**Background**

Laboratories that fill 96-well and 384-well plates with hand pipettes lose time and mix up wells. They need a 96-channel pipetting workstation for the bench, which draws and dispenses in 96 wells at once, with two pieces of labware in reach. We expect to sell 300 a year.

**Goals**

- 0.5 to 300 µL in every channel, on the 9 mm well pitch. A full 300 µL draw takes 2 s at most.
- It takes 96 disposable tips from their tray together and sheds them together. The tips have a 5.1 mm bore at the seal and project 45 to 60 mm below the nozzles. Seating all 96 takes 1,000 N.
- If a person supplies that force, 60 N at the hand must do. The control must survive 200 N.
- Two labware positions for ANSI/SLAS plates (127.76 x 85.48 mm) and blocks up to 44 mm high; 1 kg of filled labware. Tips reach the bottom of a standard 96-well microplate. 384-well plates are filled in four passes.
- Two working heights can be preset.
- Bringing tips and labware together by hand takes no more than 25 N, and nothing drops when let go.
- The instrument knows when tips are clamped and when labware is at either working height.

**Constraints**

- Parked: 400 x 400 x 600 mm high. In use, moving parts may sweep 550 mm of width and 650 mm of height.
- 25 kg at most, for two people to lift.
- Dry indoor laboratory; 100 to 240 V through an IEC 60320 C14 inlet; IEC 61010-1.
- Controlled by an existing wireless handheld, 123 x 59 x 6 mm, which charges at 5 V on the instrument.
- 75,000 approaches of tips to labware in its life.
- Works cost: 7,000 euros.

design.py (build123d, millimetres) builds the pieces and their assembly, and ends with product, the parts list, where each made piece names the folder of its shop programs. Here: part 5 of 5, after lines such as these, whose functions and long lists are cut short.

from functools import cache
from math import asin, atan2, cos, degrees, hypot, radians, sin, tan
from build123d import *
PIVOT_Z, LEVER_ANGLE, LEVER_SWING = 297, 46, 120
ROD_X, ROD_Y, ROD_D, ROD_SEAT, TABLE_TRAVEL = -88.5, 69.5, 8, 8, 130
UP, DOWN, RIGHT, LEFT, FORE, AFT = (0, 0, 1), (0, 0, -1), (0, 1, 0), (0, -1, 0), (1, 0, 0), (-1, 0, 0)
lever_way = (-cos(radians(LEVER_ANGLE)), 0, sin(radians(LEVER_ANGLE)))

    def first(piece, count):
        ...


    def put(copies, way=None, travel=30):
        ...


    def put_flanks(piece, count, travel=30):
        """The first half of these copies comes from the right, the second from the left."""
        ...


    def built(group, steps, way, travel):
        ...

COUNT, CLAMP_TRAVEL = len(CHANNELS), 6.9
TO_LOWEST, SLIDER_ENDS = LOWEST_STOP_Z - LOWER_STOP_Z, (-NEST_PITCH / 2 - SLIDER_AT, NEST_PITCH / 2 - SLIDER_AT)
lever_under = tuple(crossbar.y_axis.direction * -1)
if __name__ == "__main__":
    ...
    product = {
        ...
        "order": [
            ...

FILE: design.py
            *built("lower knob", [put("Lower knob-1"), put("Stop pin-1", LEFT, 60), *built("pin head", [put("Pin head-1"), put("Pin ring-1", LEFT, 10)], RIGHT, 30)], RIGHT, 45),
            *put_flanks("Thrust washer", 2), *put_flanks("Brake washer", 2), *[put(f"Hub spring-{k}", way) for k, way in enumerate(2 * (RIGHT, LEFT), 1)],
            *put_flanks("Hub key", 2), *put_flanks("Lever arm", 2), put("Crossbar-1", lever_way, 20), put(first("Crossbar screw", 4), lever_under, 20), *put_flanks("Hub screw", 2),
            *built("loading frame", [put("Loading frame-1"), put(first("Frame magnet", 2), AFT, 10)], FORE, 115),
            put(first("Adapter", 2), UP),
        ],
        "show": [
            {"light": True, "seconds": 0.2},
            {"move": {"lever": LEVER_SWING}, "seconds": 0.9}, {"move": {"loading frame": 80}, "seconds": 0.5}, {"move": {"loading frame": 0}, "seconds": 0.5},
            {"move": {"lever": 0, "slider": SLIDER_ENDS[1], "lock": 180}, "seconds": 0.9}, {"move": {"table": TABLE_TRAVEL}, "seconds": 0.6},
            {"move": {"pistons": 24}, "seconds": 1.6}, {"move": {"table": 0}, "seconds": 0.5}, {"move": {"slider": SLIDER_ENDS[0]}, "seconds": 0.6},
            {"move": {"table": TABLE_TRAVEL}, "seconds": 0.5}, {"move": {"pistons": -3}, "seconds": 1.8}, {"move": {"table": 0, "pistons": 0}, "seconds": 0.5},
        ],
        "spec": {
            "size": [344, 348, 525], "grams": 20750, "volts": 230, "watts": 100,
            "work": [{"drive": "lever", "by": "hand", "out": "clamp", "travel": CLAMP_TRAVEL, "newtons": 1000}],
            "loads": [{"on": "Loading frame-1", "newtons": 1000, "way": DOWN}, {"joint": "lever", "newtons": 200}],
        },
    }
